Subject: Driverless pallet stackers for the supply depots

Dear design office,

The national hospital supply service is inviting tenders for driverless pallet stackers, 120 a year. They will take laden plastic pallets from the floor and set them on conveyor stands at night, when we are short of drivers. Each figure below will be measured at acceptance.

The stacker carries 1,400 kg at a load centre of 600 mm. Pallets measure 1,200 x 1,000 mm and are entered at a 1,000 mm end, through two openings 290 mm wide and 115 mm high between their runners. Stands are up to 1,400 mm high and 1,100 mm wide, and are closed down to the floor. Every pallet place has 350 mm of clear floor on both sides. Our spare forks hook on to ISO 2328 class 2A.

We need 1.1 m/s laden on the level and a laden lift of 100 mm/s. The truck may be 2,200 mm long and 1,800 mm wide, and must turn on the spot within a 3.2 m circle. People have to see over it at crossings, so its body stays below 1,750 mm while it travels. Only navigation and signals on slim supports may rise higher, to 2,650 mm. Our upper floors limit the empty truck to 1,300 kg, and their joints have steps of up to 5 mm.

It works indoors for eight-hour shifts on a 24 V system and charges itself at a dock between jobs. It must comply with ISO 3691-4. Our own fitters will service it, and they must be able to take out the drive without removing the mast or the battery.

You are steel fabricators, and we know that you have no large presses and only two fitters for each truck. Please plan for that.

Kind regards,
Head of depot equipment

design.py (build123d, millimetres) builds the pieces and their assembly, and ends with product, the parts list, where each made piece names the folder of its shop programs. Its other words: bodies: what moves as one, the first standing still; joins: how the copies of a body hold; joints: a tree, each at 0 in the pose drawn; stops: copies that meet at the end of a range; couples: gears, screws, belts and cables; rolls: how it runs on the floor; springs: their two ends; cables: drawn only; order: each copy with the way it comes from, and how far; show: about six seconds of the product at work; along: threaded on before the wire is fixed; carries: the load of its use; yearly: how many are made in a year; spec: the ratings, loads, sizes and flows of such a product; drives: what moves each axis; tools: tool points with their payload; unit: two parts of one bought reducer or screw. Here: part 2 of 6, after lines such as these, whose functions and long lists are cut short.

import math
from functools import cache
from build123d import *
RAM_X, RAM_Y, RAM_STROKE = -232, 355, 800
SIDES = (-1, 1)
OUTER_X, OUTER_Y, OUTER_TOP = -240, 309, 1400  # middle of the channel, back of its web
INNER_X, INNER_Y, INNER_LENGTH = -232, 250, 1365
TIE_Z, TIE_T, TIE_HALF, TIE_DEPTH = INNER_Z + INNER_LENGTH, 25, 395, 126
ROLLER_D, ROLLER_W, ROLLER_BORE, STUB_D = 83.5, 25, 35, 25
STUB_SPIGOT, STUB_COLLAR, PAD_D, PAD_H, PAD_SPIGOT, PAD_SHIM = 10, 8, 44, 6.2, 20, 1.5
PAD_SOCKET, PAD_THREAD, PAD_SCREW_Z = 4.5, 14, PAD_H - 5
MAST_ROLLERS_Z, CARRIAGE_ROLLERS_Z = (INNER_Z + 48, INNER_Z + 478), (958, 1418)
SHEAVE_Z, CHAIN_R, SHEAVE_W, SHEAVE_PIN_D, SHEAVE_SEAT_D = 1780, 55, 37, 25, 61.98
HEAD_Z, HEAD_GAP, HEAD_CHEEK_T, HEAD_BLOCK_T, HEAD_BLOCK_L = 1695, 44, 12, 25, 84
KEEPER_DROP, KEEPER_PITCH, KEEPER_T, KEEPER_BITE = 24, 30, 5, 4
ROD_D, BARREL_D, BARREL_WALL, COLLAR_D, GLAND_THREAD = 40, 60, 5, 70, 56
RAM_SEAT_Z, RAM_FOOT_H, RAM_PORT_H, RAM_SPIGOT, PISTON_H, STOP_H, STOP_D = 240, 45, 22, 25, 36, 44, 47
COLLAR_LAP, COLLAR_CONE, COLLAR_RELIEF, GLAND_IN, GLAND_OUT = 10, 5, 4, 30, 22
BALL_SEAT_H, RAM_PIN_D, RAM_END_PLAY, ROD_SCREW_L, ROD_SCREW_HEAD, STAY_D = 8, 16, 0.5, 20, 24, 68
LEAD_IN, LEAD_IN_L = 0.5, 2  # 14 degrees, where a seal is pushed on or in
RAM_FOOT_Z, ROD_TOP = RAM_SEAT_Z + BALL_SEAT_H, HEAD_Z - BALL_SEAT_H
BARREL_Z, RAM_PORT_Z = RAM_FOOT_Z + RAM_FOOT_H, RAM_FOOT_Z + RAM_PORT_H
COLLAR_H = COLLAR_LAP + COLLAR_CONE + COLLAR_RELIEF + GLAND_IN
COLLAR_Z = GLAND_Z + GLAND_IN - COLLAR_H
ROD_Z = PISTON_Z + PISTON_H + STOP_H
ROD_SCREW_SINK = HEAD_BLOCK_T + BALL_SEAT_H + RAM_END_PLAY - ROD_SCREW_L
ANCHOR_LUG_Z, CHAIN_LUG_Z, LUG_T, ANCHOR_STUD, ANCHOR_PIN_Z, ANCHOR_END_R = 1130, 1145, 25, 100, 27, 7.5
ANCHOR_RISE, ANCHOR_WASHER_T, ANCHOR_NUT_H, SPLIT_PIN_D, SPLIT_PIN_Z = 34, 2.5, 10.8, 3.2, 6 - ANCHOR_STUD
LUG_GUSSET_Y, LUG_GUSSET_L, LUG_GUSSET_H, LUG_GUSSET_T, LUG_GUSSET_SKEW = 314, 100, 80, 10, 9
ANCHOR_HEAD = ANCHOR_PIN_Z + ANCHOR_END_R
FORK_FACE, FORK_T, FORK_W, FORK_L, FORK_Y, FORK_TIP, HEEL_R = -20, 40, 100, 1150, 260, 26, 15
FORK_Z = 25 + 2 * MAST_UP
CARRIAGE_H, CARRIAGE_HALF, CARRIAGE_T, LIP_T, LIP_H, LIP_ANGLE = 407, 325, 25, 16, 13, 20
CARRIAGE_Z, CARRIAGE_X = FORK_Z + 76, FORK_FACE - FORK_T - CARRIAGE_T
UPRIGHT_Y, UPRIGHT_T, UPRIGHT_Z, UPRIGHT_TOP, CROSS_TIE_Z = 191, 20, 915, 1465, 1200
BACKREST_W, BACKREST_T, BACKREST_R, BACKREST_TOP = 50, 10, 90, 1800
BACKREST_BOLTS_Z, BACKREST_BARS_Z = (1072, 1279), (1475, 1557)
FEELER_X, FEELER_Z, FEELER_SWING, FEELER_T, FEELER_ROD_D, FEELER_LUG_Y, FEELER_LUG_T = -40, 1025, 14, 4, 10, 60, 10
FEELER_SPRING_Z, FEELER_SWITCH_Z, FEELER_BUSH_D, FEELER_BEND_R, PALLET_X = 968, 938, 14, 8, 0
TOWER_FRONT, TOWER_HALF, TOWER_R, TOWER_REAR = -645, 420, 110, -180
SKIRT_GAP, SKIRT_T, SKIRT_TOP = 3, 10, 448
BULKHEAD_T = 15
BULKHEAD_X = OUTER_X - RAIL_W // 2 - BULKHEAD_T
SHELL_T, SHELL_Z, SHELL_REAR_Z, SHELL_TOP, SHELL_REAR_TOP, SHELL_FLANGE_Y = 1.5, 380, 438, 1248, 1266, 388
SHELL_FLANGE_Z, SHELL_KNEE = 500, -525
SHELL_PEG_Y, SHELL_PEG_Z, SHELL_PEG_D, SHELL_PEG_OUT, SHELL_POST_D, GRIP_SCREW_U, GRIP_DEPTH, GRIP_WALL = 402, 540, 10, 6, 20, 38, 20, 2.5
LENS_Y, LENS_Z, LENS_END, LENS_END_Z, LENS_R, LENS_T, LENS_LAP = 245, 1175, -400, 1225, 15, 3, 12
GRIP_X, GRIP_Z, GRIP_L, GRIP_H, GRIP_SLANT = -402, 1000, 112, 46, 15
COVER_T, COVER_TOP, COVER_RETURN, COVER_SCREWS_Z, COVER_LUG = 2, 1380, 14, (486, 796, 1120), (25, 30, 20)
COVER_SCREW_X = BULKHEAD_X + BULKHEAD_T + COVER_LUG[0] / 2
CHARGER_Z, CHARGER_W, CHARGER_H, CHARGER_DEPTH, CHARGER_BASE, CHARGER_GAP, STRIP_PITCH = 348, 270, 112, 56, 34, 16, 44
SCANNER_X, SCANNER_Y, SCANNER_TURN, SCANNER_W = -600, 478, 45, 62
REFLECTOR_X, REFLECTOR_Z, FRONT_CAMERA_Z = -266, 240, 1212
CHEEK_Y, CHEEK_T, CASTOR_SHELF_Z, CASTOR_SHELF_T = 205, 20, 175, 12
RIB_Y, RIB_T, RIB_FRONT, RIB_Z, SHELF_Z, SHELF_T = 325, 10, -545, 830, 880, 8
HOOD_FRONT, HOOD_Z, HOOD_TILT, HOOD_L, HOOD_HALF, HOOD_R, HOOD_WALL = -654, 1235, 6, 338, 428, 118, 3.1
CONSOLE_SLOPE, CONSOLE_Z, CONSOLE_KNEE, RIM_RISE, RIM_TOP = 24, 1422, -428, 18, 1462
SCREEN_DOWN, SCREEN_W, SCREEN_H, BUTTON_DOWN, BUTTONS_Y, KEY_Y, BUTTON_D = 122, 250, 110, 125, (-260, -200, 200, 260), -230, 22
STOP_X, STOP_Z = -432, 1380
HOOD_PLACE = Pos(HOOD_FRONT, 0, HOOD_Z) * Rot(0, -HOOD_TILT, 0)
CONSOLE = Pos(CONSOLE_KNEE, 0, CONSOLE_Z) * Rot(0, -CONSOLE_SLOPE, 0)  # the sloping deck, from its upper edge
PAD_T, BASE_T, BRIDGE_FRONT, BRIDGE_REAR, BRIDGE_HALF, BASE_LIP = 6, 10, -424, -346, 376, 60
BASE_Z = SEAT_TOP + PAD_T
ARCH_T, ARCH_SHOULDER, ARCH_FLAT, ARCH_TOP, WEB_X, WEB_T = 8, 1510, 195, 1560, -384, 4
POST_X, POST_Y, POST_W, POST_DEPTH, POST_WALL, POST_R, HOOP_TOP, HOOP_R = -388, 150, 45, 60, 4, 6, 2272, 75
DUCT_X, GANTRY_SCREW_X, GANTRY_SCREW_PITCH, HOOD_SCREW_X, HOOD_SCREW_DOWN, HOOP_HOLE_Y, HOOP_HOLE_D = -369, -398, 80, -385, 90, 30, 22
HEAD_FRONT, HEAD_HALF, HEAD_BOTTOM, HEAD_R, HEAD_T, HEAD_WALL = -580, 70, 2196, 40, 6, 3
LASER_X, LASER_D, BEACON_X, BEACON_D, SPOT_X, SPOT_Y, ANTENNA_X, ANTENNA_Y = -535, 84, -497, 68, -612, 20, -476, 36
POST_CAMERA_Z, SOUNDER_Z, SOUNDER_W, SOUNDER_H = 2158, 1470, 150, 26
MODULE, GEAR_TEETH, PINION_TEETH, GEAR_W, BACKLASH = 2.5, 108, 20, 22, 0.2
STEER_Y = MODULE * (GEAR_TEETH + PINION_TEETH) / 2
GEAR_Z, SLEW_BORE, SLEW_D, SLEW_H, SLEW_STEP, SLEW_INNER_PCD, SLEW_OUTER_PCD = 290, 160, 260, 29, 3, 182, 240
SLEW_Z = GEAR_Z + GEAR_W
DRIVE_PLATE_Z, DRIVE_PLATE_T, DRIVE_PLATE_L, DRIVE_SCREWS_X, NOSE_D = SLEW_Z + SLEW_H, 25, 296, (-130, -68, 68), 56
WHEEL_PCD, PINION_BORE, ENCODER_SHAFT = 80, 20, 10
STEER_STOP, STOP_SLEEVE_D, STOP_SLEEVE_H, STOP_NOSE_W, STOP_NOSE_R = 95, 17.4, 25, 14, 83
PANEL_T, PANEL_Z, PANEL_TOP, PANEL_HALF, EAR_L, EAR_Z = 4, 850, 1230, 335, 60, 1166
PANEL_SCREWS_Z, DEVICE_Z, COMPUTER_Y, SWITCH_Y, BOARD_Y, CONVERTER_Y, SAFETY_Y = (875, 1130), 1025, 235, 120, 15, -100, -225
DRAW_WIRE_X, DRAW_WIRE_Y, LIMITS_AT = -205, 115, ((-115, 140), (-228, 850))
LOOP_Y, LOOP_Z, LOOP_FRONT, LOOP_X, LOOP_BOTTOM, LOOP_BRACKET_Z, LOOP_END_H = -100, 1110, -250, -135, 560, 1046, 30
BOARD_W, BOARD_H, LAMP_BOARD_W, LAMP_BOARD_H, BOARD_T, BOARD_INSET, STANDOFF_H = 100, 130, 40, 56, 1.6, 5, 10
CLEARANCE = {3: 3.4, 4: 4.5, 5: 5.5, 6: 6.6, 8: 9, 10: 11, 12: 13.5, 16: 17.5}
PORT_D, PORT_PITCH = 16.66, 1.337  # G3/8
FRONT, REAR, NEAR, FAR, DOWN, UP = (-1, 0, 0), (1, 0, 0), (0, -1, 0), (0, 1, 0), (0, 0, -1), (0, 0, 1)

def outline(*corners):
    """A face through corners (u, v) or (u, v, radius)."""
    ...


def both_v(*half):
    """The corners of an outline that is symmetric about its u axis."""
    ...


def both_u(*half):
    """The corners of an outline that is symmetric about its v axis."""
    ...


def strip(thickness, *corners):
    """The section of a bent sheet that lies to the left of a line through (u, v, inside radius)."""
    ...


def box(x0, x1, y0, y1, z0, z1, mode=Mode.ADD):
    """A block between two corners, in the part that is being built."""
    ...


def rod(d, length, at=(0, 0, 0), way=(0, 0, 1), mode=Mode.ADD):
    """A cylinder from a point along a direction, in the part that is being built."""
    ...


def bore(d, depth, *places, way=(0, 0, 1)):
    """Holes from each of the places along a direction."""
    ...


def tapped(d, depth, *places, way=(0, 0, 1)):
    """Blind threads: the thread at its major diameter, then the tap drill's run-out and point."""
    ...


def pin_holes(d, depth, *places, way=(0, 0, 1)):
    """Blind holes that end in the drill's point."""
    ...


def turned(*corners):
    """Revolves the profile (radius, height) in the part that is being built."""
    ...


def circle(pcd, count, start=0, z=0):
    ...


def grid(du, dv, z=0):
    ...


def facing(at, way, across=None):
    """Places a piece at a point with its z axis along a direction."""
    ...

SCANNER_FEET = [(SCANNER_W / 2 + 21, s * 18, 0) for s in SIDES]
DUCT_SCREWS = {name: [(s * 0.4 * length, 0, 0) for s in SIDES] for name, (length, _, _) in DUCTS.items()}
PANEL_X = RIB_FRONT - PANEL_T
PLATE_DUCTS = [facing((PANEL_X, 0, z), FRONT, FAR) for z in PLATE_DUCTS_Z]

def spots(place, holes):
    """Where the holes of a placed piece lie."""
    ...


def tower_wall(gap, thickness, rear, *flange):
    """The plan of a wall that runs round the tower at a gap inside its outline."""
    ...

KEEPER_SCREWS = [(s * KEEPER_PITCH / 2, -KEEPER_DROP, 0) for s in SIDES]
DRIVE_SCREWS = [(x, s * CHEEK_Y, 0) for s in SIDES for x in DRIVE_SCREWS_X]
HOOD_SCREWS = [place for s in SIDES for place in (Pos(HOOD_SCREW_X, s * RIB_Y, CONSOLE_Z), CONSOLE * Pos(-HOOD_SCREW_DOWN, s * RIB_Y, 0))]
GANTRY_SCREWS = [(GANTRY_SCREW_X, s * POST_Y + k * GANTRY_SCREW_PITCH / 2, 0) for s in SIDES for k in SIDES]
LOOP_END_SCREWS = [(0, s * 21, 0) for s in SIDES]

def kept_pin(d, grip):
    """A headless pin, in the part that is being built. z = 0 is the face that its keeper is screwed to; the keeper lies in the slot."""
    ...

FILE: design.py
@cache
def make_head_cheek():
    """Drawn about the sheave's axis."""
    with BuildPart() as part:
        extrude(outline(*both_u((HEAD_BLOCK_L / 2, HEAD_Z - SHEAVE_Z), (52, HEAD_Z - SHEAVE_Z + 35, 20), (52, TIE_Z - SHEAVE_Z))), HEAD_CHEEK_T)
        bore(SHEAVE_PIN_D, HEAD_CHEEK_T, (0, 0, 0))
        bore(6, HEAD_CHEEK_T, *KEEPER_SCREWS)
    return part.part


@cache
def make_head_block():
    with BuildPart() as part:
        box(-HEAD_BLOCK_L / 2, HEAD_BLOCK_L / 2, -HEAD_GAP / 2, HEAD_GAP / 2, 0, HEAD_BLOCK_T)
        bore(CLEARANCE[RAM_PIN_D], HEAD_BLOCK_T, (0, 0, 0))
        bore(ROD_SCREW_HEAD + 2, ROD_SCREW_SINK, (0, 0, HEAD_BLOCK_T), way=DOWN)
    return part.part


@cache
def make_sheave():
    """Tread for LH1044 leaf chain; N7 seats for two 6305 bearings"""
    w, tread, seat = SHEAVE_W / 2, CHAIN_R - 7.5, SHEAVE_SEAT_D / 2
    with BuildPart() as part:
        turned(*both_v((27, 1.5), (seat, 1.5), (seat, w - 0.5), (seat + 0.5, w), (tread + 9, w), (tread + 10, w - 1), (tread + 10, 12.5), (tread, 12.5)))
    return part.part


SHEAVE_PIN_GRIP, PULLER_THREAD = HEAD_GAP + 2 * HEAD_CHEEK_T, 16


@cache
def make_sheave_pin():
    """z = 0 is the outer cheek's face."""
    with BuildPart() as part:
        kept_pin(SHEAVE_PIN_D, SHEAVE_PIN_GRIP)
        tapped(8, PULLER_THREAD, (0, 0, KEEPER_T + 5), way=DOWN)
    return part.part


@cache
def make_keeper():
    with BuildPart() as part:
        extrude(outline(*both_u((25, -KEEPER_DROP - 10, 4), (25, KEEPER_BITE - SHEAVE_PIN_D / 2 - 0.2, 2))), KEEPER_T)
        bore(CLEARANCE[6], KEEPER_T, *KEEPER_SCREWS)
    return part.part


@cache
def make_roller_stub():
    """z = 0 is the face that it is welded to; seat k5"""
    r, seat, top = STUB_D / 2 - 0.05, (ROLLER_BORE + 0.01) / 2, STUB_COLLAR + ROLLER_W - 0.1
    with BuildPart() as part:
        turned((0, -STUB_SPIGOT), (r - 1, -STUB_SPIGOT), (r, 1 - STUB_SPIGOT), (r, 0), (PAD_D / 2, 0), (PAD_D / 2, STUB_COLLAR), (seat, STUB_COLLAR), (seat, top - 1), (seat - 1, top),
               (PAD_SPIGOT / 2 + 0.5, top), (PAD_SPIGOT / 2, top - 0.5), (PAD_SPIGOT / 2, top - PAD_SOCKET), (0, top - PAD_SOCKET))
        tapped(8, PAD_THREAD, (0, 0, top - PAD_SOCKET), way=DOWN)
    return part.part


@cache
def make_side_pad():
    """Holds a roller on its stub and takes side thrust; shims set it 0.3 off the rail's web"""
    r = PAD_SPIGOT / 2 - 0.05
    with BuildPart() as part:
        turned((4.5, -4), (r - 0.5, -4), (r, -3.5), (r, 0), (PAD_D / 2, 0), (PAD_D / 2, PAD_H - 1.5), (PAD_D / 2 - 1.5, PAD_H), (7.5, PAD_H), (7.5, PAD_SCREW_Z), (4.5, PAD_SCREW_Z))
    return part.part


@cache
def make_ram_seat():
    """Drawn about the ram's axis"""
    front, web = BULKHEAD_X + BULKHEAD_T - RAM_X, OUTER_Y - RAM_Y
    with BuildPart() as part:
        extrude(outline((front, web), (34, web), (34, 36, 25), (front, 36)), LUG_T)
        bore(CLEARANCE[RAM_PIN_D], LUG_T, (0, 0, 0))
    return part.part


@cache
def make_anchor_lug():
    """Drawn about the fixed run of the chain. It reaches round the ram as a loose stay, open where the carriage passes"""
    front, web, end = BULKHEAD_X + BULKHEAD_T - RAM_X + CHAIN_R, OUTER_Y - RAM_Y, CHAIN_R + 28
    with BuildPart() as part:
        with BuildSketch():
            add(outline((front, web), (end, web), (end, STAY_D / 2 + 9, 12), (CHAIN_R - 20, STAY_D / 2 + 9, 20), (front, 30)))
            with Locations((CHAIN_R, 0)):
                Circle(STAY_D / 2, mode=Mode.SUBTRACT)
                Rectangle(STAY_D, 48, align=(Align.MIN, Align.CENTER), mode=Mode.SUBTRACT)
        extrude(amount=LUG_T)
        bore(CLEARANCE[12], LUG_T, (0, 0, 0))
    return part.part


ANCHOR_D, ANCHOR_SLOT, ANCHOR_SLOT_Y, ANCHOR_SLOT_DEPTH, ANCHOR_FLARE = 26, 5.3, 4.9, ANCHOR_END_R + 9, 30


def anchor_end(reach):
    """The clevis's end as seen along its pin: round about the pin, and flaring out to a half width."""
    flare = math.radians(ANCHOR_FLARE)
    apex = ANCHOR_PIN_Z + ANCHOR_END_R / math.sin(flare)
    return outline((-reach, apex - reach / math.tan(flare)), (reach, apex - reach / math.tan(flare)), (0, apex, ANCHOR_END_R))


# Each anchor can be drawn in 24, which is 3.7 % of a chain's 81 pitches for the two. Under the lug, on a seat that is masked from the coat,
# lie a washer and two nuts jammed together, and a split pin keeps them on; the thin nut above keeps a slack anchor from lifting.
@cache
def make_chain_anchor():
    """An M12 stud with a clevis to ISO 4347 for the inner link of a leaf chain LH1044; its end clears the next link's plates by 0.8"""
    r = ANCHOR_D / 2
    with BuildPart() as part:
        turned((0, -ANCHOR_STUD), (4.8, -ANCHOR_STUD), (6, 1.2 - ANCHOR_STUD), (6, 0), (r - 3, 0), (r, 3), (r, ANCHOR_HEAD + 1), (0, ANCHOR_HEAD + 1))
        extrude(Plane.XZ * anchor_end(ANCHOR_STUD), ANCHOR_D, both=True, mode=Mode.INTERSECT)
        for s in SIDES:
            box(-r, r, s * ANCHOR_SLOT_Y - ANCHOR_SLOT / 2, s * ANCHOR_SLOT_Y + ANCHOR_SLOT / 2, ANCHOR_HEAD - ANCHOR_SLOT_DEPTH, ANCHOR_HEAD, Mode.SUBTRACT)
        bore(6, ANCHOR_D, (0, -ANCHOR_D / 2, ANCHOR_PIN_Z), way=FAR)
        bore(SPLIT_PIN_D, 12, (0, -6, SPLIT_PIN_Z), way=FAR)
    return part.part


# Rams: single acting, 2 x 1963 mm2, 92 bar while lifting the rated load. Each stands between two spherical seats, so the mast's sway doesn't bend it.
BARREL_BORE, BARREL_L = BARREL_D - 2 * BARREL_WALL, COLLAR_Z + COLLAR_LAP - BARREL_Z
PORT_FACE, PORT_FLAT, PORT_THREAD = BARREL_D / 2 - 3, 28, 15
BAND_Z, BAND_H, BAND_T, STEEL_GAP, WIPER_Z, WIPER_D, CUP_Z, CUP_BORE, PISTON_BAND_Z = 8, 15, 1.5, 0.3, 44, 48, 4, 42, 16
PILOT_D, PILOT_L, PISTON_STUD, VENT_Z = 18, 8, 30, COLLAR_LAP + COLLAR_CONE + COLLAR_RELIEF / 2
RAM_CLIP_Z = -BALL_SEAT_H - LUG_T - RAM_END_PLAY


@cache
def make_ram_foot():
    """Its pin goes through the seat and takes a DIN 6799 12 clip; G3/8 port to ISO 1179, on a milled flat for the valve's seal"""
    r, spigot, top, pin = BARREL_D / 2, BARREL_BORE / 2 - 0.2, RAM_FOOT_H + RAM_SPIGOT, RAM_PIN_D / 2
    with BuildPart() as part:
        turned((0, RAM_CLIP_Z - 6), (pin - 1, RAM_CLIP_Z - 6), (pin, RAM_CLIP_Z - 5), (pin, RAM_CLIP_Z - 1.5), (6, RAM_CLIP_Z - 1.5), (6, RAM_CLIP_Z), (pin, RAM_CLIP_Z), (pin, 0),
               (r - 1, 0), (r, 1), (r, RAM_FOOT_H), (spigot, RAM_FOOT_H), (spigot, top - 1), (spigot - 1, top), (20, top), (20, top - 2), (0, top - 2))
        pin_holes(12, top - RAM_PORT_H + 6, (0, 0, top), way=DOWN)
        box(-r, -PORT_FACE, -r, r, RAM_PORT_H - PORT_FLAT / 2, RAM_PORT_H + PORT_FLAT / 2, Mode.SUBTRACT)
        bore(PORT_D, PORT_THREAD, (-PORT_FACE, 0, RAM_PORT_H), way=REAR)
        pin_holes(15, PORT_FACE - 3, (-PORT_FACE, 0, RAM_PORT_H), way=REAR)
    return part.part


@cache
def make_ram_barrel():
    """Cylinder tube, honed to H8 as sold, with a lead-in for the seal; seal and band stay 25 or more from both welds"""
    r, b = BARREL_D / 2, BARREL_BORE / 2
    with BuildPart() as part:
        turned((b, 0), (r, 0), (r, BARREL_L), (b + LEAD_IN, BARREL_L), (b, BARREL_L - LEAD_IN_L))
    return part.part


@cache
def make_ram_collar():
    """Welded on the barrel; M56 x 1.5 inside. Its cone leads the seal to the bore, and the vent lies in the thread's relief, clear of the lip"""
    r, socket, t, relief = COLLAR_D / 2, BARREL_D / 2 + 0.15, GLAND_THREAD / 2, COLLAR_LAP + COLLAR_CONE
    with BuildPart() as part:
        turned((socket + 0.5, 0), (r - 1, 0), (r, 1), (r, COLLAR_H - 0.5), (r - 0.5, COLLAR_H), (t + 0.5, COLLAR_H), (t, COLLAR_H - 0.25), (t, relief + COLLAR_RELIEF),
               (t + 0.3, relief + COLLAR_RELIEF), (t + 0.3, relief), (t - 1.5, relief), (BARREL_BORE / 2 + LEAD_IN, COLLAR_LAP), (socket, COLLAR_LAP), (socket, 0.5))
        bore(3, r - t + 0.5, (r, 0, VENT_Z), way=FRONT)
    return part.part


@cache
def make_ram_gland():
    """Grooves for guide band and wiper; its foot stops the piston"""
    r, t, top, b = COLLAR_D / 2, GLAND_THREAD / 2, GLAND_IN + GLAND_OUT, ROD_D / 2 + STEEL_GAP
    groove = lambda z, width, radius: [(b, z + width), (radius, z + width), (radius, z), (b, z)]
    with BuildPart() as part:
        turned((b + 0.8, 0), (t - 1.2, 0), (t, 1.2), (t, GLAND_IN - 4), (t - 1.2, GLAND_IN - 4), (t - 1.2, GLAND_IN), (r, GLAND_IN), (r, top - 1), (r - 1, top), (b + 0.5, top), (b, top - 0.5),
               *groove(WIPER_Z, 4, WIPER_D / 2), *groove(BAND_Z, BAND_H, ROD_D / 2 + BAND_T + 0.05), (b, 0.8))
        for s in SIDES:
            pin_holes(6, 5, (s * r, 0, GLAND_IN + GLAND_OUT / 2), way=(-s, 0, 0))  # for a hook spanner
    return part.part


@cache
def make_piston_rod():
    """Ground shaft stock, f7, with a soft core; its ends are ground square, the upper one with a lead-in for the wiper."""
    r, length = ROD_D / 2, ROD_TOP - ROD_Z
    with BuildPart() as part:
        turned((0, 0), (r, 0), (r, length - LEAD_IN_L), (r - LEAD_IN, length), (0, length))
        pin_holes(PILOT_D, PILOT_L + 1, (0, 0, 0))
        tapped(16, PISTON_STUD + 2, (0, 0, 0))
        tapped(12, 22, (0, 0, length), way=DOWN)
    return part.part


PISTON_PINS = [(s * 15, 0, 0) for s in SIDES]


@cache
def make_piston():
    """Grooves for U-cup and guide band, holes for a pin spanner, a pilot for the rod. Its stop tube keeps the two bands 72 apart at full stroke"""
    r, stop, pilot, seat = BARREL_BORE / 2 - STEEL_GAP, STOP_D / 2, PILOT_D / 2 - 0.02, PISTON_H + STOP_H
    groove = lambda z, width, radius: [(r, z), (radius, z), (radius, z + width), (r, z + width)]
    with BuildPart() as part:
        turned((0, 0), (r - 1, 0), (r, 1), *groove(CUP_Z, 7, CUP_BORE / 2), *groove(PISTON_BAND_Z, BAND_H, BARREL_BORE / 2 - BAND_T - 0.05), (r, PISTON_H - 1), (stop, PISTON_H + 1),
               (stop, seat - 0.5), (stop - 0.5, seat), (pilot, seat), (pilot, seat + PILOT_L - 0.5), (pilot - 0.5, seat + PILOT_L), (6.6, seat + PILOT_L), (6.6, seat + PILOT_L + 4),
               (8, seat + PILOT_L + 4), (8, seat + PISTON_STUD - 1.4), (6.6, seat + PISTON_STUD), (0, seat + PISTON_STUD))
        pin_holes(5, 6, *PISTON_PINS)
    return part.part


# Carriage
FORK_TOP, CARRIAGE_TOP = FORK_Z + FORK_T, CARRIAGE_Z + CARRIAGE_H
NOTCH_W, NOTCH_PITCH, LIP_SLOPE = 16, 50, math.tan(math.radians(LIP_ANGLE))
LIP_RUN = (CARRIAGE_T - LIP_T) / LIP_SLOPE
CARRIAGE_CLAMPS = [(s * FORK_Y, CARRIAGE_Z + z) for s in SIDES for z in (90, CARRIAGE_H - 90)]
PEG_D, PEG_L, PEG_SPIGOT = 16, 10, 8


@cache
def make_carriage_plate():
    """z = 0 is its back, toward the mast. The forks slide off its ends."""
    with BuildPart() as part:
        with BuildSketch():
            add(outline(*both_u((CARRIAGE_HALF, CARRIAGE_Z), (CARRIAGE_HALF, CARRIAGE_TOP))))
            with Locations((0, CARRIAGE_Z + CARRIAGE_H / 2)):
                RectangleRounded(2 * UPRIGHT_Y - 80, CARRIAGE_H - 190, 30, mode=Mode.SUBTRACT)
            with Locations(*[(s * (FORK_Y - k * NOTCH_PITCH), CARRIAGE_TOP) for s in SIDES for k in range(3)]):
                RectangleRounded(NOTCH_W, 2 * LIP_H, 2, mode=Mode.SUBTRACT)  # for the forks' latches
        extrude(amount=CARRIAGE_T)
        for edge, s in ((CARRIAGE_Z, 1), (CARRIAGE_TOP, -1)):
            extrude(Plane.YZ * outline((edge, 0), (edge + s * LIP_RUN, 0), (edge, CARRIAGE_T - LIP_T)), CARRIAGE_HALF, both=True, mode=Mode.SUBTRACT)
        bore(CLEARANCE[12], CARRIAGE_T, *[(y, z, 0) for y, z in CARRIAGE_CLAMPS])  # tooling holes
        bore(PEG_SPIGOT, CARRIAGE_T, (0, FEELER_SPRING_Z, 0))
        for s in SIDES:
            tapped(12, 26, *[(s * CARRIAGE_HALF, z, CARRIAGE_T / 2) for z in BACKREST_BOLTS_Z], way=(-s, 0, 0))
    return part.part


@cache
def make_upright():
    front = INNER_X - 35
    with BuildPart() as part:
        with BuildSketch():
            add(outline((front, UPRIGHT_Z, 15), (INNER_X + 60, UPRIGHT_Z, 15), (CARRIAGE_X, CARRIAGE_Z + 25), (CARRIAGE_X, CARRIAGE_TOP - 25), (CARRIAGE_X - 25, CARRIAGE_TOP - 10, 10),
                        (CARRIAGE_X - 45, UPRIGHT_TOP, 15), (front, UPRIGHT_TOP, 15)))
            with Locations((INNER_X + 50, CROSS_TIE_Z - 90)):
                SlotOverall(120, 70, rotation=90, mode=Mode.SUBTRACT)
        extrude(amount=UPRIGHT_T)
        bore(STUB_D, UPRIGHT_T, *[(INNER_X, z, 0) for z in CARRIAGE_ROLLERS_Z])
    return part.part


SPLITTER_AT, SPLITTER_SCREWS = (-165, -10), [(0, s * 48, 0) for s in SIDES]


@cache
def make_cross_tie():
    """Holds the draw wire and the moving end of the energy chain"""
    with BuildPart() as part:
        extrude(outline(*both_v((DRAW_WIRE_X - 12, UPRIGHT_Y - UPRIGHT_T), (CARRIAGE_X - 25, UPRIGHT_Y - UPRIGHT_T))), RIB_T)
        bore(16, RIB_T, (LOOP_X, LOOP_Y, 0))
        bore(6, RIB_T, (DRAW_WIRE_X, DRAW_WIRE_Y, 0))
        bore(4, RIB_T, *[(SPLITTER_AT[0] + u, SPLITTER_AT[1] + v, 0) for u, v, _ in SPLITTER_SCREWS], *[(LOOP_X, LOOP_Y + v, 0) for _, v, _ in LOOP_END_SCREWS])
    return part.part


@cache
def make_chain_lug():
    """Welded all round with 10 mm fillets, between two gussets: 45 MPa at the root under the rated load"""
    x, neck, inside = RAM_X + CHAIN_R, CARRIAGE_HALF - 3, OUTER_Y + 6
    with BuildPart() as part:
        extrude(outline((CARRIAGE_X, CARRIAGE_HALF - 85), (CARRIAGE_X, neck), (CARRIAGE_X - 18, neck, 12), (x + 30, RAM_Y + 20, 15), (x - 16, RAM_Y + 20, 14), (x - 16, inside, 4), (x + 10, inside, 20)), LUG_T)
        bore(CLEARANCE[12], LUG_T, (x, RAM_Y, 0))
    return part.part


@cache
def make_lug_gusset():
    """Stands on a chain lug, from the carriage plate to beside the anchor"""
    with BuildPart() as part:
        extrude(outline((0, 0), (LUG_GUSSET_L, 0), (LUG_GUSSET_L, 8), (12, LUG_GUSSET_H), (0, LUG_GUSSET_H)), LUG_GUSSET_T / 2, both=True)
    return part.part


FORK_END, HOOK_H, HOOK_T, LIP_X, LATCH_D = FORK_FACE + FORK_L, 35, 20, FORK_FACE - FORK_T - LIP_T / 2, 22
TIP_POCKET_L, TIP_POCKET_W, TIP_POCKET_Z, TIP_SENSOR_H = 64, 40, FORK_TOP - 11, 10
TIP_SENSOR_X, TIP_SENSOR_SCREWS, FORK_LEAD_Z = FORK_END - 20, [(0, s * 12, 0) for s in SIDES], TIP_POCKET_Z - TIP_SENSOR_H / 2


@cache
def make_fork():
    """Forged and tested to ISO 2330, with hooks to ISO 2328 class 2A. The sensor lies in a pocket under the tip, its lead in a bore along the blade"""
    back = FORK_FACE - FORK_T + 0.1  # room for the coat
    lip, hook, bite = FORK_FACE - FORK_T - LIP_T - 0.1, FORK_FACE - FORK_T - LIP_T - HOOK_T, LIP_H - 1
    low = CARRIAGE_Z - 1.5
    with BuildPart() as part:
        side = outline((back, FORK_Z, FORK_T + 5), (FORK_FACE + FORK_L / 2, FORK_Z), (FORK_END, FORK_TOP - FORK_TIP, 4), (FORK_END, FORK_TOP, 6), (FORK_FACE, FORK_TOP, HEEL_R),
                       (FORK_FACE, CARRIAGE_TOP + HOOK_H, 12), (hook, CARRIAGE_TOP + HOOK_H, 8), (hook, CARRIAGE_TOP - bite, 3), (lip - bite * LIP_SLOPE, CARRIAGE_TOP - bite), (lip, CARRIAGE_TOP), (back, CARRIAGE_TOP),
                       (back, low), (lip, low), (lip - bite * LIP_SLOPE, low + bite), (hook, low + bite, 3), (hook, low - 24, 10), (back, low - 24))
        extrude(Plane.XZ * side, FORK_W / 2, both=True)
        slab(2 * TIP_POCKET_L, TIP_POCKET_W, 6, FORK_Z, TIP_POCKET_Z, (FORK_END, 0), Mode.SUBTRACT)
        bore(TIP_SENSOR_H, FORK_END - TIP_POCKET_L - back + 1, (back, 0, FORK_LEAD_Z), way=REAR)
        tapped(4, 7, *[(TIP_SENSOR_X, v, TIP_POCKET_Z) for _, v, _ in TIP_SENSOR_SCREWS])
        bore(LATCH_D, HOOK_H, (LIP_X, 0, CARRIAGE_TOP))
    return part.part


@cache
def make_fork_latch():
    """Its sprung pin drops into a notch of the carriage; z = 0 is the top of the hook"""
    pin, r, end = NOTCH_W / 2 - 0.25, LATCH_D / 2, 3 - HOOK_H - LIP_H
    with BuildPart() as part:
        turned((0, end), (pin - 1, end), (pin, end + 1), (pin, 5 - HOOK_H), (r, 5 - HOOK_H), (r, 0), (5, 0), (5, 14), (14, 17), (14, 26, 3), (0, 26))
        hexagon(27, 0, 8)
    return part.part


BACKREST_X = CARRIAGE_X + CARRIAGE_T / 2


@cache
def make_backrest_hoop():
    half = CARRIAGE_HALF + BACKREST_T
    with BuildPart() as part:
        extrude(Plane.YZ * strip(BACKREST_T, *both_u((half, CARRIAGE_Z + 5), (half, BACKREST_TOP, BACKREST_R))), BACKREST_W / 2, both=True)
        bore(CLEARANCE[12], 2 * half, *[(0, -half, z) for z in BACKREST_BOLTS_Z], way=FAR)
    return part.part


@cache
def make_backrest_bar():
    with BuildPart() as part:
        box(-20, 20, -CARRIAGE_HALF, CARRIAGE_HALF, 0, BACKREST_T)
    return part.part


# Pallet feeler: a flap between the forks. The pallet swings it home against the carriage and stops 20 from the shanks, clear of the heels.
BUSH_FLANGE, CARRIAGE_FACE = 3, CARRIAGE_X + CARRIAGE_T
FEELER_INSIDE = FEELER_LUG_Y + FEELER_LUG_T / 2 + BUSH_FLANGE + 0.5
FEELER_HALF = FEELER_INSIDE + FEELER_T


def swung_back(u, v):
    """Where a point of the released flap, measured from the hinge, lies when the flap is home."""
    at = Vector(u, v).rotate(Axis.Z, -FEELER_SWING)
    return FEELER_X + at.X, FEELER_Z + at.Y


@cache
def make_feeler_plate():
    """Drawn home. Its ears end the swing both ways on the carriage, and one covers the switch from half travel on"""
    low, edge, reach = FORK_TOP + 8, FEELER_X - 10, CARRIAGE_FACE - FEELER_X
    heel, toe = swung_back(reach, 8), swung_back(reach, 18)
    with BuildPart() as part:
        extrude(Pos(0, 0, low) * strip(FEELER_T, *both_v((CARRIAGE_FACE, -FEELER_HALF), (PALLET_X, -FEELER_HALF, FEELER_BEND_R))), toe[1] - low)
        ears = outline((PALLET_X, low), (PALLET_X, toe[1]), toe, heel, (heel[0], FEELER_Z - 40), (CARRIAGE_FACE, FEELER_Z - 45), (CARRIAGE_FACE, CARRIAGE_Z + 4), (edge, CARRIAGE_Z - 3, 3), (edge, low, 3))
        extrude(Plane.XZ * ears, FEELER_HALF, both=True, mode=Mode.INTERSECT)
        bore(FEELER_ROD_D + 0.2, 2 * FEELER_HALF, (FEELER_X, -FEELER_HALF, FEELER_Z), way=FAR)
        bore(PEG_SPIGOT, FEELER_T, (PALLET_X, 0, FEELER_SPRING_Z), way=FRONT)
    return part.part


@cache
def make_feeler_lug():
    """Carries a bush of the hinge and, on the far side, the switch"""
    top, low, end = FEELER_Z + 16, FEELER_SWITCH_Z - 14, FEELER_X + 16
    with BuildPart() as part:
        extrude(outline((CARRIAGE_FACE, low, 6), (end, low, 12), (end, top, 14), (CARRIAGE_FACE, top)), FEELER_LUG_T)
        bore(FEELER_BUSH_D, FEELER_LUG_T, (FEELER_X, FEELER_Z, 0))
        bore(12, FEELER_LUG_T, (FEELER_X, FEELER_SWITCH_Z, 0))
    return part.part


FEELER_GROOVE = FEELER_HALF + 0.3


@cache
def make_feeler_rod():
    """The hinge pin, of drawn bar, h9; grooves for two DIN 6799 8 clips"""
    r, end = FEELER_ROD_D / 2, FEELER_GROOVE + 5
    with BuildPart() as part:
        turned(*both_v((0, end), (r - 1, end), (r, end - 1), (r, FEELER_GROOVE + 1.1), (4, FEELER_GROOVE + 1.1), (4, FEELER_GROOVE), (r, FEELER_GROOVE)))
    return part.part


@cache
def make_spring_peg():
    """Pressed in; seats one end of the feeler's spring"""
    r, spigot, length = PEG_D / 2, PEG_SPIGOT / 2 + 0.025, FEELER_T - 0.2
    with BuildPart() as part:
        turned((0, -length), (spigot - 0.4, -length), (spigot, 0.4 - length), (spigot, 0), (r, 0), (r, 3), (r - 2, PEG_L), (0, PEG_L))
    return part.part


SPRING_D, SPRING_WIRE, SPRING_FITTED, SPRING_FREE = 20, 1.4, PALLET_X - FEELER_T - CARRIAGE_FACE, 92


@cache
def make_feeler_spring():
    """22 N when home, which is 11 N on the pallet"""
    with BuildPart() as part:
        rod(SPRING_D, SPRING_FITTED)
        bore(SPRING_D - 2 * SPRING_WIRE, SPRING_FITTED, (0, 0, 0))
    return part.part


# Steering
DRIVE_PLATE_TOP = DRIVE_PLATE_Z + DRIVE_PLATE_T
GEARHEAD_SCREWS, ENCODER_SCREWS = grid(74, 74), [(s * 39, 0, 0) for s in SIDES]
SLEW_INNER_SCREWS, SLEW_OUTER_SCREWS = circle(SLEW_INNER_PCD, 6, 30), circle(SLEW_OUTER_PCD, 6)
DRIVE_PLATE_BORE, DRIVE_PLATE_CLAMPS = 206, grid(250, 320)
STOP_SCREW, RING_SCREWS, RING_SEAT_Z = SLEW_INNER_SCREWS[1:2], SLEW_INNER_SCREWS[:1] + SLEW_INNER_SCREWS[2:], SLEW_Z + SLEW_H - 11

@cache
def make_drive_plate():
    """The bearing's recess and both pilots are bored in one set-up; the pilots pass the pinions. Two noses in its bore meet the stop sleeve"""
    face, rim = STOP_SLEEVE_D / 2, DRIVE_PLATE_BORE / 2 + 2
    with BuildPart() as part:
        with BuildSketch():
            RectangleRounded(DRIVE_PLATE_L, 2 * CHEEK_Y + CHEEK_T + 10, 12)
            Circle(DRIVE_PLATE_BORE / 2, mode=Mode.SUBTRACT)
            for s in SIDES:
                nose = outline((rim, s * face), (STOP_NOSE_R, s * face, 2), (STOP_NOSE_R, s * (face + STOP_NOSE_W), 2), (rim, s * (face + STOP_NOSE_W)))
                add(Rot(0, 0, 90 + s * STEER_STOP) * nose)
        extrude(amount=DRIVE_PLATE_T)
        bore(SLEW_D + 0.1, SLEW_STEP, (0, 0, 0))
        bore(NOSE_D, DRIVE_PLATE_T, *[(0, s * STEER_Y, 0) for s in SIDES])
        bore(CLEARANCE[12], DRIVE_PLATE_T, *DRIVE_SCREWS)
        bore(CLEARANCE[6], DRIVE_PLATE_T, *DRIVE_PLATE_CLAMPS)  # tooling holes
        bore(CLEARANCE[10], DRIVE_PLATE_T, *SLEW_OUTER_SCREWS)
        tapped(6, 12, *[(u, STEER_Y + v, DRIVE_PLATE_T) for u, v, _ in GEARHEAD_SCREWS], *[(u, v - STEER_Y, DRIVE_PLATE_T) for u, v, _ in ENCODER_SCREWS], way=DOWN)
    return part.part


@cache
def make_stop_sleeve():
    """Sits in a counterbore of the slewing ring, under a longer ring screw"""
    r, b = STOP_SLEEVE_D / 2, CLEARANCE[10] / 2
    with BuildPart() as part:
        turned((b, 0), (r - 0.5, 0), (r, 0.5), (r, STOP_SLEEVE_H - 0.5), (r - 0.5, STOP_SLEEVE_H), (b, STOP_SLEEVE_H))
    return part.part


def involute_teeth(teeth):
    """The outline of a 20 degree spur gear with a gap on +x."""
    pitch = MODULE * teeth / 2
    base, tip, root = pitch * math.cos(math.radians(20)), pitch + MODULE, pitch - 1.25 * MODULE
    roll = lambda r: math.tan(a := math.acos(min(base / r, 1))) - a
    half = lambda r: (math.pi * MODULE - BACKLASH) / (4 * pitch) + roll(pitch) - roll(r)
    at = lambda r, a: Vector(r * math.cos(a), r * math.sin(a))
    start, step, edges = max(base, root), 2 * math.pi / teeth, []
    radii = (start, (start + tip) / 2 - 0.2 * MODULE, tip)
    for k in range(teeth):
        middle = (k + 0.5) * step
        edges += [Edge.make_three_point_arc(*[at(r, middle + s * half(r)) for r in radii]) for s in SIDES]
        edges.append(Edge.make_line(*[at(tip, middle + s * half(tip)) for s in SIDES]))
        edges.append(Edge.make_line(at(root, middle + half(root)), at(root, middle + step - half(root))))
        if root < base:
            edges += [Edge.make_line(at(root, middle + s * half(root)), at(base, middle + s * half(root))) for s in SIDES]
    return Face(Wire(edges))


@cache
def make_steering_gear():
    with BuildPart() as part:
        extrude(involute_teeth(GEAR_TEETH), GEAR_W, dir=UP)
        bore(SLEW_BORE, GEAR_W, (0, 0, 0))
        bore(CLEARANCE[10], GEAR_W, *SLEW_INNER_SCREWS)
    return part.part


def pinion(shaft, key):
    """Bore H7, keyway to DIN 6885."""
    with BuildPart() as part:
        extrude(involute_teeth(PINION_TEETH), GEAR_W, dir=UP)
        bore(shaft, GEAR_W, (0, 0, 0))
        box(0, shaft / 2 + KEYWAY_DEPTH[key], -key / 2, key / 2, 0, GEAR_W, Mode.SUBTRACT)
    return part.part


KEYWAY_DEPTH = {6: 2.8, 3: 1.4}


@cache
def make_steering_pinion():
    return pinion(PINION_BORE, 6)


@cache
def make_encoder_pinion():
    return pinion(ENCODER_SHAFT, 3)


# Covers
# Sections of the hood: height at the front, slope, front, rear, half width, corner radius, and how many walls wide the leaning front is in that section
HOOD_ROWS = ((-10, 0, -1.4, HOOD_L + 0.5, HOOD_HALF + 0.5, HOOD_R, 1), (62, 8, 8.7, 335, 422, 114, 1.1), (150, 20, 52, 342, 410, 96, 1.5))
RECESS_FRONT, RECESS_HALF, RECESS_R, HOOD_EDGE = -606, 380, 70, 7


def ramp(knee, top, length=600):
    """What lies under a level top at a height that falls away at the console's slope ahead of a knee."""
    drop = length * math.tan(math.radians(CONSOLE_SLOPE))
    side = outline((knee - length, top - drop), (knee, top, 40), (knee + length, top), (knee + length, top - 2 * drop), (knee - length, top - 2 * drop))
    return HOOD_PLACE.inverse() * Solid.extrude(Plane.XZ.offset(length) * side, (0, 2 * length, 0))


def creases(solid):
    """The sharp hollow edges and the sharp outer edges above a solid's foot."""
    hollow, outer, faces = [], [], [(face, set(face.edges())) for face in solid.faces()]
    for edge in solid.edges().filter_by(lambda e: e.center().Z > 0):
        a, b = (face.normal_at(edge @ 0.5) for face, edges in faces if edge in edges)
        if a.get_angle(b) > 30:
            (hollow if solid.is_inside(edge @ 0.5 + (a - b) * 0.5) else outer).append(edge)
    return hollow, outer


def hood_loft(wall=0):
    wires = []
    for z, slope, front, rear, half, radius, lean in HOOD_ROWS:
        plan = outline(*both_v((lean * wall, half - wall, radius - wall), (rear - front - wall, half - wall, 16 - wall)))
        wires.append((Pos(front, 0, z) * Rot(0, -slope, 0) * plan).outer_wire())
    return Solid.make_loft(wires, ruled=True)


@cache
def hood_body(wall=0):
    """The hood's outer shape, or the room inside it."""
    shift = wall * math.tan(math.radians(CONSOLE_SLOPE / 2))
    rim_knee = CONSOLE_KNEE + (RIM_TOP - CONSOLE_Z - RIM_RISE) / math.tan(math.radians(CONSOLE_SLOPE))
    walls = [Pos(0, 0, z) * outline(*both_v((RECESS_FRONT - out, RECESS_HALF + out, RECESS_R + out), (0, RECESS_HALF + out))).outer_wire()
             for z, out in ((1320, wall - 10), (1480, wall + 10))]
    with BuildPart() as body:
        add(hood_loft(wall))
        add(ramp(rim_knee + shift, RIM_TOP - wall), mode=Mode.INTERSECT)
        add(HOOD_PLACE.inverse() * Solid.make_loft(walls, ruled=True) - ramp(CONSOLE_KNEE + shift, CONSOLE_Z - wall), mode=Mode.SUBTRACT)
        fillet(creases(body.part)[0], HOOD_EDGE + wall)
        fillet(creases(body.part)[1], HOOD_EDGE - wall)
    return body.part


@cache
def stop_button_places():
    """On the hood's flanks, with z pointing outward."""
    hits = [min((HOOD_PLACE * hood_loft()).find_intersection_points(Axis((STOP_X, s * 500, STOP_Z), (0, -s, 0))), key=lambda hit: -s * hit[0].Y) for s in SIDES]
    return [facing(point, normal) for point, normal in hits]


SCREEN = CONSOLE * Pos(-SCREEN_DOWN, 0, 0)
SCREEN_SCREWS, SCREEN_CUT = grid(SCREEN_H - 24, SCREEN_W - 16), (SCREEN_H - 24, SCREEN_W - 44)
BUTTONS = [CONSOLE * Pos(-BUTTON_DOWN, y, 0) for y in BUTTONS_Y]
KEY_SWITCH = CONSOLE * Pos(-BUTTON_DOWN + 42, KEY_Y, 0)
PAD_X, PAD_L, PAD_W = -386, 52, 110


def hood_windows():
    """Middle, length and width of the routed openings, in the hood's own frame."""
    local = lambda place: (HOOD_PLACE.inverse() * place).position
    return [(local(SCREEN), *SCREEN_CUT), *[(local(Pos(PAD_X, s * POST_Y, CONSOLE_Z)), PAD_L + 4, PAD_W + 4) for s in SIDES]]


def hood_holes():
    """Diameter and place of the drilled holes, in the hood's own frame."""
    holes = [(BUTTON_D + 0.5, place) for place in (*BUTTONS, KEY_SWITCH, *stop_button_places())]
    holes += [(CLEARANCE[5], place) for place in HOOD_SCREWS] + [(CLEARANCE[4], SCREEN * Pos(at)) for at in SCREEN_SCREWS]
    return [(d, Plane(HOOD_PLACE.inverse() * place)) for d, place in holes]


@cache
def make_hood():
    with BuildPart() as part:
        add(hood_body())
        add(hood_body(HOOD_WALL), mode=Mode.SUBTRACT)
        split(bisect_by=Plane.XY)
        for middle, length, width in hood_windows():
            with BuildSketch(Plane(middle)):
                RectangleRounded(length, width, 5)
            extrude(amount=25, both=True, mode=Mode.SUBTRACT)
        for d, plane in hood_holes():
            bore(d, HOOD_WALL + 3, plane.offset(1).origin, way=-plane.z_dir)
    return part.part


FRONT_CAMERA_SCREWS = [(s * 17, 0, 0) for s in SIDES]
GRIP = Pos(GRIP_X, GRIP_Z) * Rot(0, 0, GRIP_SLANT)  # in the side view


@cache
def make_front_shell():
    """Hangs on two pegs, with its top behind the hood's rim, and one screw in each grip locks it. So it comes off from the tower's end, clear of the load,
    and bares the hand lowering knob and the brake's release: its foot is drawn off the pegs, then it goes 18 down, 60 forward, 25 down and away."""
    reach = TOWER_HALF + 10
    with BuildPart() as part:
        extrude(Pos(0, 0, SHELL_Z) * tower_wall(0, SHELL_T, BULKHEAD_X, SHELL_FLANGE_Y), SHELL_REAR_TOP - SHELL_Z)
        bend = BULKHEAD_X - 2 - SHELL_T - 2
        extrude(Plane.XZ * outline((SHELL_KNEE, SHELL_Z), (SHELL_KNEE, 0), (0, 0), (0, SHELL_FLANGE_Z), (bend, SHELL_FLANGE_Z), (bend, SHELL_REAR_Z)), reach, both=True, mode=Mode.SUBTRACT)
        box(TOWER_FRONT - 1, TOWER_FRONT + 10, -LENS_Y - 1, LENS_Y + 1, SHELL_TOP, SHELL_REAR_TOP, Mode.SUBTRACT)
        window = outline((TOWER_FRONT - 1, LENS_Z), (SHELL_KNEE, LENS_Z), (LENS_END, LENS_END_Z, 12), (LENS_END + 12, SHELL_REAR_TOP + 1), (TOWER_FRONT - 1, SHELL_REAR_TOP + 1))
        for s in SIDES:
            extrude(Plane.XZ.offset(-s * LENS_Y) * window, reach - LENS_Y, dir=(0, s, 0), mode=Mode.SUBTRACT)
            fillet(part.edges().sort_by_distance((TOWER_FRONT + SHELL_T / 2, s * LENS_Y, LENS_Z)).filter_by(Axis.X)[0], LENS_R)
        with BuildSketch(Plane.XZ):
            with Locations(GRIP):
                RectangleRounded(GRIP_L, GRIP_H, 6)
        extrude(amount=reach, both=True, mode=Mode.SUBTRACT)
        with BuildSketch(Plane.YZ.offset(TOWER_FRONT)):
            with Locations((0, CHARGER_Z)):
                RectangleRounded(CHARGER_W + 60, CHARGER_H + 2 * CHARGER_GAP, 12)
            with Locations(*[(u, FRONT_CAMERA_Z + v) for u, v, _ in FRONT_CAMERA_SCREWS]):
                Circle(CLEARANCE[4] / 2)
            with Locations((0, FRONT_CAMERA_Z)):
                Circle(8)
        extrude(amount=SHELL_T, mode=Mode.SUBTRACT)
        box(BULKHEAD_X - 10, BULKHEAD_X, -SHELL_PEG_Y, SHELL_PEG_Y, SHELL_PEG_Z + 40, SHELL_REAR_TOP, Mode.SUBTRACT)  # the flange passes the posts
        with BuildSketch(Plane.YZ.offset(BULKHEAD_X)):
            with Locations(*[(s * SHELL_PEG_Y, SHELL_PEG_Z - 0.5) for s in SIDES]):
                SlotOverall(SHELL_PEG_D + 6, SHELL_PEG_D + 1)
        extrude(amount=-SHELL_T, mode=Mode.SUBTRACT)
    return part.part


LENS_MID, LENS_H = (LENS_Z - LENS_LAP + SHELL_TOP) / 2, SHELL_TOP - LENS_Z + LENS_LAP


@cache
def make_lens():
    """Bent round the inside of the shell's corner; its tail widens both ways as the hood's rim rises."""
    front, half, tail = TOWER_FRONT + SHELL_T, TOWER_HALF - SHELL_T, LENS_END + 2 * LENS_LAP
    flare = SHELL_REAR_TOP - SHELL_TOP
    with BuildPart() as part:
        extrude(strip(LENS_T, (tail, half), (front, half, TOWER_R - SHELL_T - LENS_T), (front, LENS_Y - LENS_LAP)), LENS_H, both=True)
        side = outline(*both_v((TOWER_FRONT, LENS_H / 2), (TOWER_FRONT + TOWER_R, LENS_H / 2), (tail, LENS_H / 2 + flare)))
        extrude(Plane.XZ * side, TOWER_HALF, both=True, mode=Mode.INTERSECT)
    return part.part


@cache
def make_grip():
    """A recessed pull; z = 0 is the inside of the shell."""
    with BuildPart() as part:
        with BuildSketch():
            RectangleRounded(GRIP_L + 16, GRIP_H + 16, 12)
        extrude(amount=-GRIP_WALL)
        with BuildSketch():
            RectangleRounded(GRIP_L - 0.6, GRIP_H - 0.6, 5.7)
        extrude(amount=SHELL_T)
        with BuildSketch():
            RectangleRounded(GRIP_L - 0.6, GRIP_H - 0.6, 5.7)
        extrude(amount=-GRIP_DEPTH)
        with BuildSketch(Plane.XY.offset(SHELL_T)):
            RectangleRounded(GRIP_L - 5.6, GRIP_H - 5.6, 3.2)
        extrude(amount=GRIP_WALL - GRIP_DEPTH - SHELL_T, mode=Mode.SUBTRACT)
        bore(10, GRIP_WALL, (GRIP_SCREW_U, 0, -GRIP_DEPTH))  # for the shell's screw, with room for the weldment's error
    return part.part


@cache
def make_side_cover():
    with BuildPart() as part:
        extrude(Pos(0, 0, SKIRT_TOP + 2) * strip(COVER_T, (TOWER_REAR, TOWER_HALF - COVER_RETURN), (TOWER_REAR, TOWER_HALF, 2), (BULKHEAD_X + 2, TOWER_HALF)), COVER_TOP - SKIRT_TOP - 2)
        bore(CLEARANCE[6], COVER_T, *[(COVER_SCREW_X, TOWER_HALF, z) for z in COVER_SCREWS_Z], way=NEAR)
    return part.part


@cache
def make_near_side_cover():
    with BuildPart() as part:
        add(mirror(make_side_cover(), Plane.XZ, mode=Mode.PRIVATE))
    return part.part


SCANNER_Z, SCANNER_SCREWS = 22, [(s * 20, 48) for s in SIDES]


@cache
def make_scanner_bracket():
    """An angle behind a corner scanner."""
    back = SCANNER_W / 2
    with BuildPart() as part:
        extrude(Plane.XZ * strip(3, (back, 70), (back, 0, 3), (back + 30, 0)), SCANNER_W / 2, both=True)
        bore(CLEARANCE[6], 3, *SCANNER_FEET)
        bore(CLEARANCE[4], 3, *[(back, y, z) for y, z in SCANNER_SCREWS], way=REAR)
    return part.part


# Gantry
BASE_TOP, POST_FRONT = BASE_Z + BASE_T, POST_X - POST_DEPTH / 2
DUCT_L, DUCT_W = 14, 34


@cache
def make_gantry_pad():
    """Stands in a window of the hood, so that the screws don't squeeze the plastic"""
    with BuildPart() as part:
        with BuildSketch():
            with Locations((PAD_X, 0)):
                RectangleRounded(PAD_L, PAD_W, 6)
            with Locations((DUCT_X + 9, 0)):
                RectangleRounded(40, 40, 6, mode=Mode.SUBTRACT)
        extrude(amount=PAD_T)
        bore(CLEARANCE[8], PAD_T, *[(GANTRY_SCREW_X, s * GANTRY_SCREW_PITCH / 2, 0) for s in SIDES])
    return part.part


@cache
def make_bridge_base():
    """Its lip follows the console."""
    slope = math.radians(CONSOLE_SLOPE)
    knee = CONSOLE_KNEE - 3
    with BuildPart() as part:
        extrude(Plane.XZ * strip(BASE_T, (knee - BASE_LIP * math.cos(slope), BASE_Z - BASE_LIP * math.sin(slope)), (knee, BASE_Z, 15), (BRIDGE_REAR, BASE_Z)), BRIDGE_HALF + 2, both=True)
        bore(8, BASE_T, *[(x, y, BASE_Z) for x, y, _ in GANTRY_SCREWS])
        with BuildSketch(Plane.XY.offset(BASE_Z)):
            with Locations(*[(DUCT_X, s * POST_Y) for s in SIDES]):
                SlotOverall(DUCT_W, DUCT_L, rotation=90)
        extrude(amount=BASE_T, mode=Mode.SUBTRACT)
    return part.part


ARCH = both_u((BRIDGE_HALF, BASE_TOP), (BRIDGE_HALF, ARCH_SHOULDER, 12), (ARCH_FLAT, ARCH_TOP, 12))


@cache
def make_arch():
    with BuildPart() as part:
        extrude(Plane.YZ.offset(BRIDGE_FRONT) * strip(ARCH_T, *ARCH), BRIDGE_REAR - BRIDGE_FRONT)
        with BuildSketch(Plane.XY.offset(ARCH_TOP)):
            with Locations(*[(DUCT_X, s * POST_Y) for s in SIDES]):
                SlotOverall(DUCT_W, DUCT_L, rotation=90)
        extrude(amount=-ARCH_T, mode=Mode.SUBTRACT)
    return part.part


SOUNDER_SCREWS = [(s * (SOUNDER_W / 2 + 8), 0, 0) for s in SIDES]


@cache
def make_bridge_web():
    """Fills the arch; one before and one behind the cables."""
    with BuildPart() as part:
        with BuildSketch():
            add(outline(*[(y, z, radius[0] + ARCH_T) if radius else (y, z) for y, z, *radius in ARCH]))
            add(strip(ARCH_T, *ARCH), mode=Mode.SUBTRACT)
            with Locations((0, SOUNDER_Z)):
                RectangleRounded(SOUNDER_W, SOUNDER_H, 3, mode=Mode.SUBTRACT)
        extrude(amount=WEB_T)
        bore(4, WEB_T, *[(u, SOUNDER_Z + v, 0) for u, v, _ in SOUNDER_SCREWS])
    return part.part


@cache
def make_bridge_rib():
    with BuildPart() as part:
        extrude(outline((WEB_X, BASE_TOP), (WEB_X, ARCH_TOP - ARCH_T), (WEB_X - 24, ARCH_TOP - ARCH_T), (WEB_X - 24, BASE_TOP)), RIB_T)
    return part.part


HOOP_MID = HOOP_TOP - POST_W / 2
POST_CAMERA_SCREWS = [(0, s * 18, 0) for s in SIDES]


@cache
def make_hoop():
    """Both posts and the top, bent from one tube."""
    with BuildPart() as part:
        with BuildLine(Plane.YZ) as path:
            FilletPolyline(*both_u((POST_Y, ARCH_TOP), (POST_Y, HOOP_MID)), radius=HOOP_R)
        with BuildSketch(Plane((0, POST_Y, ARCH_TOP))):
            RectangleRounded(POST_DEPTH, POST_W, POST_R)
            RectangleRounded(POST_DEPTH - 2 * POST_WALL, POST_W - 2 * POST_WALL, POST_R - POST_WALL, mode=Mode.SUBTRACT)
        sweep(path=path.wire())
        bore(HOOP_HOLE_D, POST_WALL, *[(-POST_DEPTH / 2, s * HOOP_HOLE_Y, HOOP_MID) for s in SIDES], way=REAR)
        bore(4, POST_WALL, *[(POST_DEPTH / 2, -POST_Y, POST_CAMERA_Z - 10 + v) for _, v, _ in POST_CAMERA_SCREWS], way=FRONT)
        bore(9, POST_WALL, (POST_DEPTH / 2, -POST_Y, POST_CAMERA_Z - 10), way=FRONT)
    return part.part


HEAD_SCREWS = [(x, s * (HEAD_HALF - 8), 0) for x in (POST_FRONT - 12, LASER_X + 35) for s in SIDES]
LASER_SCREWS, BEACON_SCREWS = circle(64, 3, 60), [(0, s * 22, 0) for s in SIDES]
HEAD_CAMERA_AT, HEAD_CAMERA_SCREWS = (-442, -42), [(0, s * 14, 0) for s in SIDES]


def head_plan(rear, inset=0):
    return outline(*both_v((HEAD_FRONT + inset, HEAD_HALF - inset, HEAD_R - inset), (rear - inset, HEAD_HALF - inset, 6 - inset)))


@cache
def make_head_plate():
    """Lies on the hoop and carries the navigation laser."""
    with BuildPart() as part:
        extrude(head_plan(POST_X + POST_DEPTH / 2 - 10), HEAD_T)
        bore(CLEARANCE[5], HEAD_T, *[(LASER_X + u, v, 0) for u, v, _ in LASER_SCREWS])
        bore(CLEARANCE[4], HEAD_T, *HEAD_SCREWS)
        bore(20, HEAD_T, (LASER_X, 0, 0))
        bore(10, HEAD_T, (ANTENNA_X, ANTENNA_Y, 0))
    return part.part


HEAD_H, HEAD_FLOOR, HEAD_BACK_GAP = HOOP_TOP - HEAD_BOTTOM, 5, 2
PILOT = Pos(HEAD_FRONT + HEAD_R, HEAD_R - HEAD_HALF, HEAD_BOTTOM + 32) * Rot(0, 0, -35) * facing((0, -HEAD_R, 0), NEAR)


@cache
def make_head_cover():
    """A tub under the head plate, with a shelf for the spot lamp."""
    with BuildPart() as part:
        extrude(head_plan(POST_FRONT - HEAD_BACK_GAP), HEAD_H)
        chamfer(part.edges().group_by(Axis.Z)[0], 2)
        extrude(outline((SPOT_X - 24, SPOT_Y - 28, 15), (HEAD_FRONT + HEAD_R, SPOT_Y - 28), (HEAD_FRONT + HEAD_R, SPOT_Y + 28), (SPOT_X - 24, SPOT_Y + 28, 15)), HEAD_FLOOR + 2)
        extrude(Pos(0, 0, HEAD_FLOOR) * head_plan(POST_FRONT - HEAD_BACK_GAP, HEAD_WALL), HEAD_H, mode=Mode.SUBTRACT)
        for x, y, _ in HEAD_SCREWS:
            rod(12, HEAD_H - HEAD_FLOOR, (x, y, HEAD_FLOOR))
        bore(5, 10, *[(x, y, HEAD_H) for x, y, _ in HEAD_SCREWS], way=DOWN)  # for brass inserts
        bore(CLEARANCE[4], HEAD_FLOOR, *[(BEACON_X + u, v, 0) for u, v, _ in BEACON_SCREWS], *[(HEAD_CAMERA_AT[0] + u, HEAD_CAMERA_AT[1] + v, 0) for u, v, _ in HEAD_CAMERA_SCREWS])
        bore(12, HEAD_FLOOR, (BEACON_X, 0, 0), (*HEAD_CAMERA_AT, 0))
        bore(CLEARANCE[6], HEAD_FLOOR + 2, (SPOT_X, SPOT_Y, 0))
        bore(20, HEAD_BACK_GAP + HEAD_WALL + 0.5, *[(POST_FRONT, s * HOOP_HOLE_Y, HOOP_MID - HEAD_BOTTOM) for s in SIDES], way=FRONT)
        bore(8, 8, (HEAD_FRONT - 1, SPOT_Y, 30), way=REAR)
        bore(12, HEAD_WALL + 1, PILOT.position - Vector(0, 0, HEAD_BOTTOM), way=-Plane(PILOT).z_dir)
    return part.part


# Electrical plate
BOARD_SCREWS, LAMP_BOARD_SCREWS = grid(BOARD_W - 2 * BOARD_INSET, BOARD_H - 2 * BOARD_INSET), [(0, s * (LAMP_BOARD_H / 2 - BOARD_INSET), 0) for s in SIDES]
PANEL_UNITS = {"computer": (COMPUTER_Y, grid(90, 216)), "switch": (SWITCH_Y, [(s * 39, 0, 0) for s in SIDES]),
               "converter": (CONVERTER_Y, [(s * 39, 0, 0) for s in SIDES]), "safety": (SAFETY_Y, grid(118, 176))}
EAR_MIDDLE = (EAR_L - LAMP_BOARD_W / 2 - 3) * math.sqrt(0.5)
EARS = [facing((PANEL_X + EAR_MIDDLE, s * (PANEL_HALF + EAR_MIDDLE), (EAR_Z + PANEL_TOP) / 2), (-1, s, 0), (-1, -s, 0)) for s in SIDES]


@cache
def make_electrical_plate():
    """Its ears turn the lamp boards toward the lenses"""
    reach = EAR_L * math.sqrt(0.5)
    with BuildPart() as part:
        extrude(Pos(0, 0, PANEL_Z) * strip(PANEL_T, *both_v((PANEL_X + reach, PANEL_HALF + reach), (PANEL_X, PANEL_HALF, 4))), PANEL_TOP - PANEL_Z)
        for s in SIDES:
            box(PANEL_X - 1, PANEL_X + EAR_L, *sorted((s * (PANEL_HALF - 4), s * (PANEL_HALF + EAR_L))), PANEL_Z, EAR_Z, Mode.SUBTRACT)
        for y, holes in PANEL_UNITS.values():
            bore(4, PANEL_T, *[(PANEL_X, y + u, DEVICE_Z + v) for u, v, _ in holes], way=REAR)
        bore(4, PANEL_T, *[at for place in PLATE_DUCTS for at in spots(place, DUCT_SCREWS["plate"])], way=REAR)
        bore(3, PANEL_T, *[(PANEL_X, BOARD_Y + u, DEVICE_Z + v) for u, v, _ in BOARD_SCREWS], way=REAR)
        bore(CLEARANCE[5], PANEL_T, *[(PANEL_X, s * RIB_Y, z) for s in SIDES for z in PANEL_SCREWS_Z], way=REAR)
        for ear in EARS:
            bore(3, PANEL_T, *[(ear * Pos(at)).position for at in LAMP_BOARD_SCREWS], way=-Plane(ear).z_dir)
    return part.part


# Middles of the boards' plugs
BOARD_INPUTS = {"supply": (-34, 35), "control": (-34, -10)}
BOARD_OUTPUTS = {name: (34, 16 * k - 42) for k, name in enumerate(("near lamp", "far lamp", "sounder", "beacon", "spot", "pilot"))}
LAMP_PLUG = (12, -14)


def board(width, height, holes):
    with BuildPart() as part:
        with BuildSketch():
            RectangleRounded(width, height, 2)
        extrude(amount=BOARD_T)
        bore(3.2, BOARD_T, *holes)
    return part.part


@cache
def make_interface_board():
    return board(BOARD_W, BOARD_H, BOARD_SCREWS)


@cache
def make_lamp_board():
    return board(LAMP_BOARD_W, LAMP_BOARD_H, LAMP_BOARD_SCREWS)


# Standard parts
CAP_HEAD, KEY_SIZE = {3: 5.5, 4: 7, 5: 8.5, 6: 10, 8: 13, 10: 16, 12: 18}, {3: 2.5, 4: 3, 5: 4, 6: 5, 8: 6, 10: 8, 12: 10}
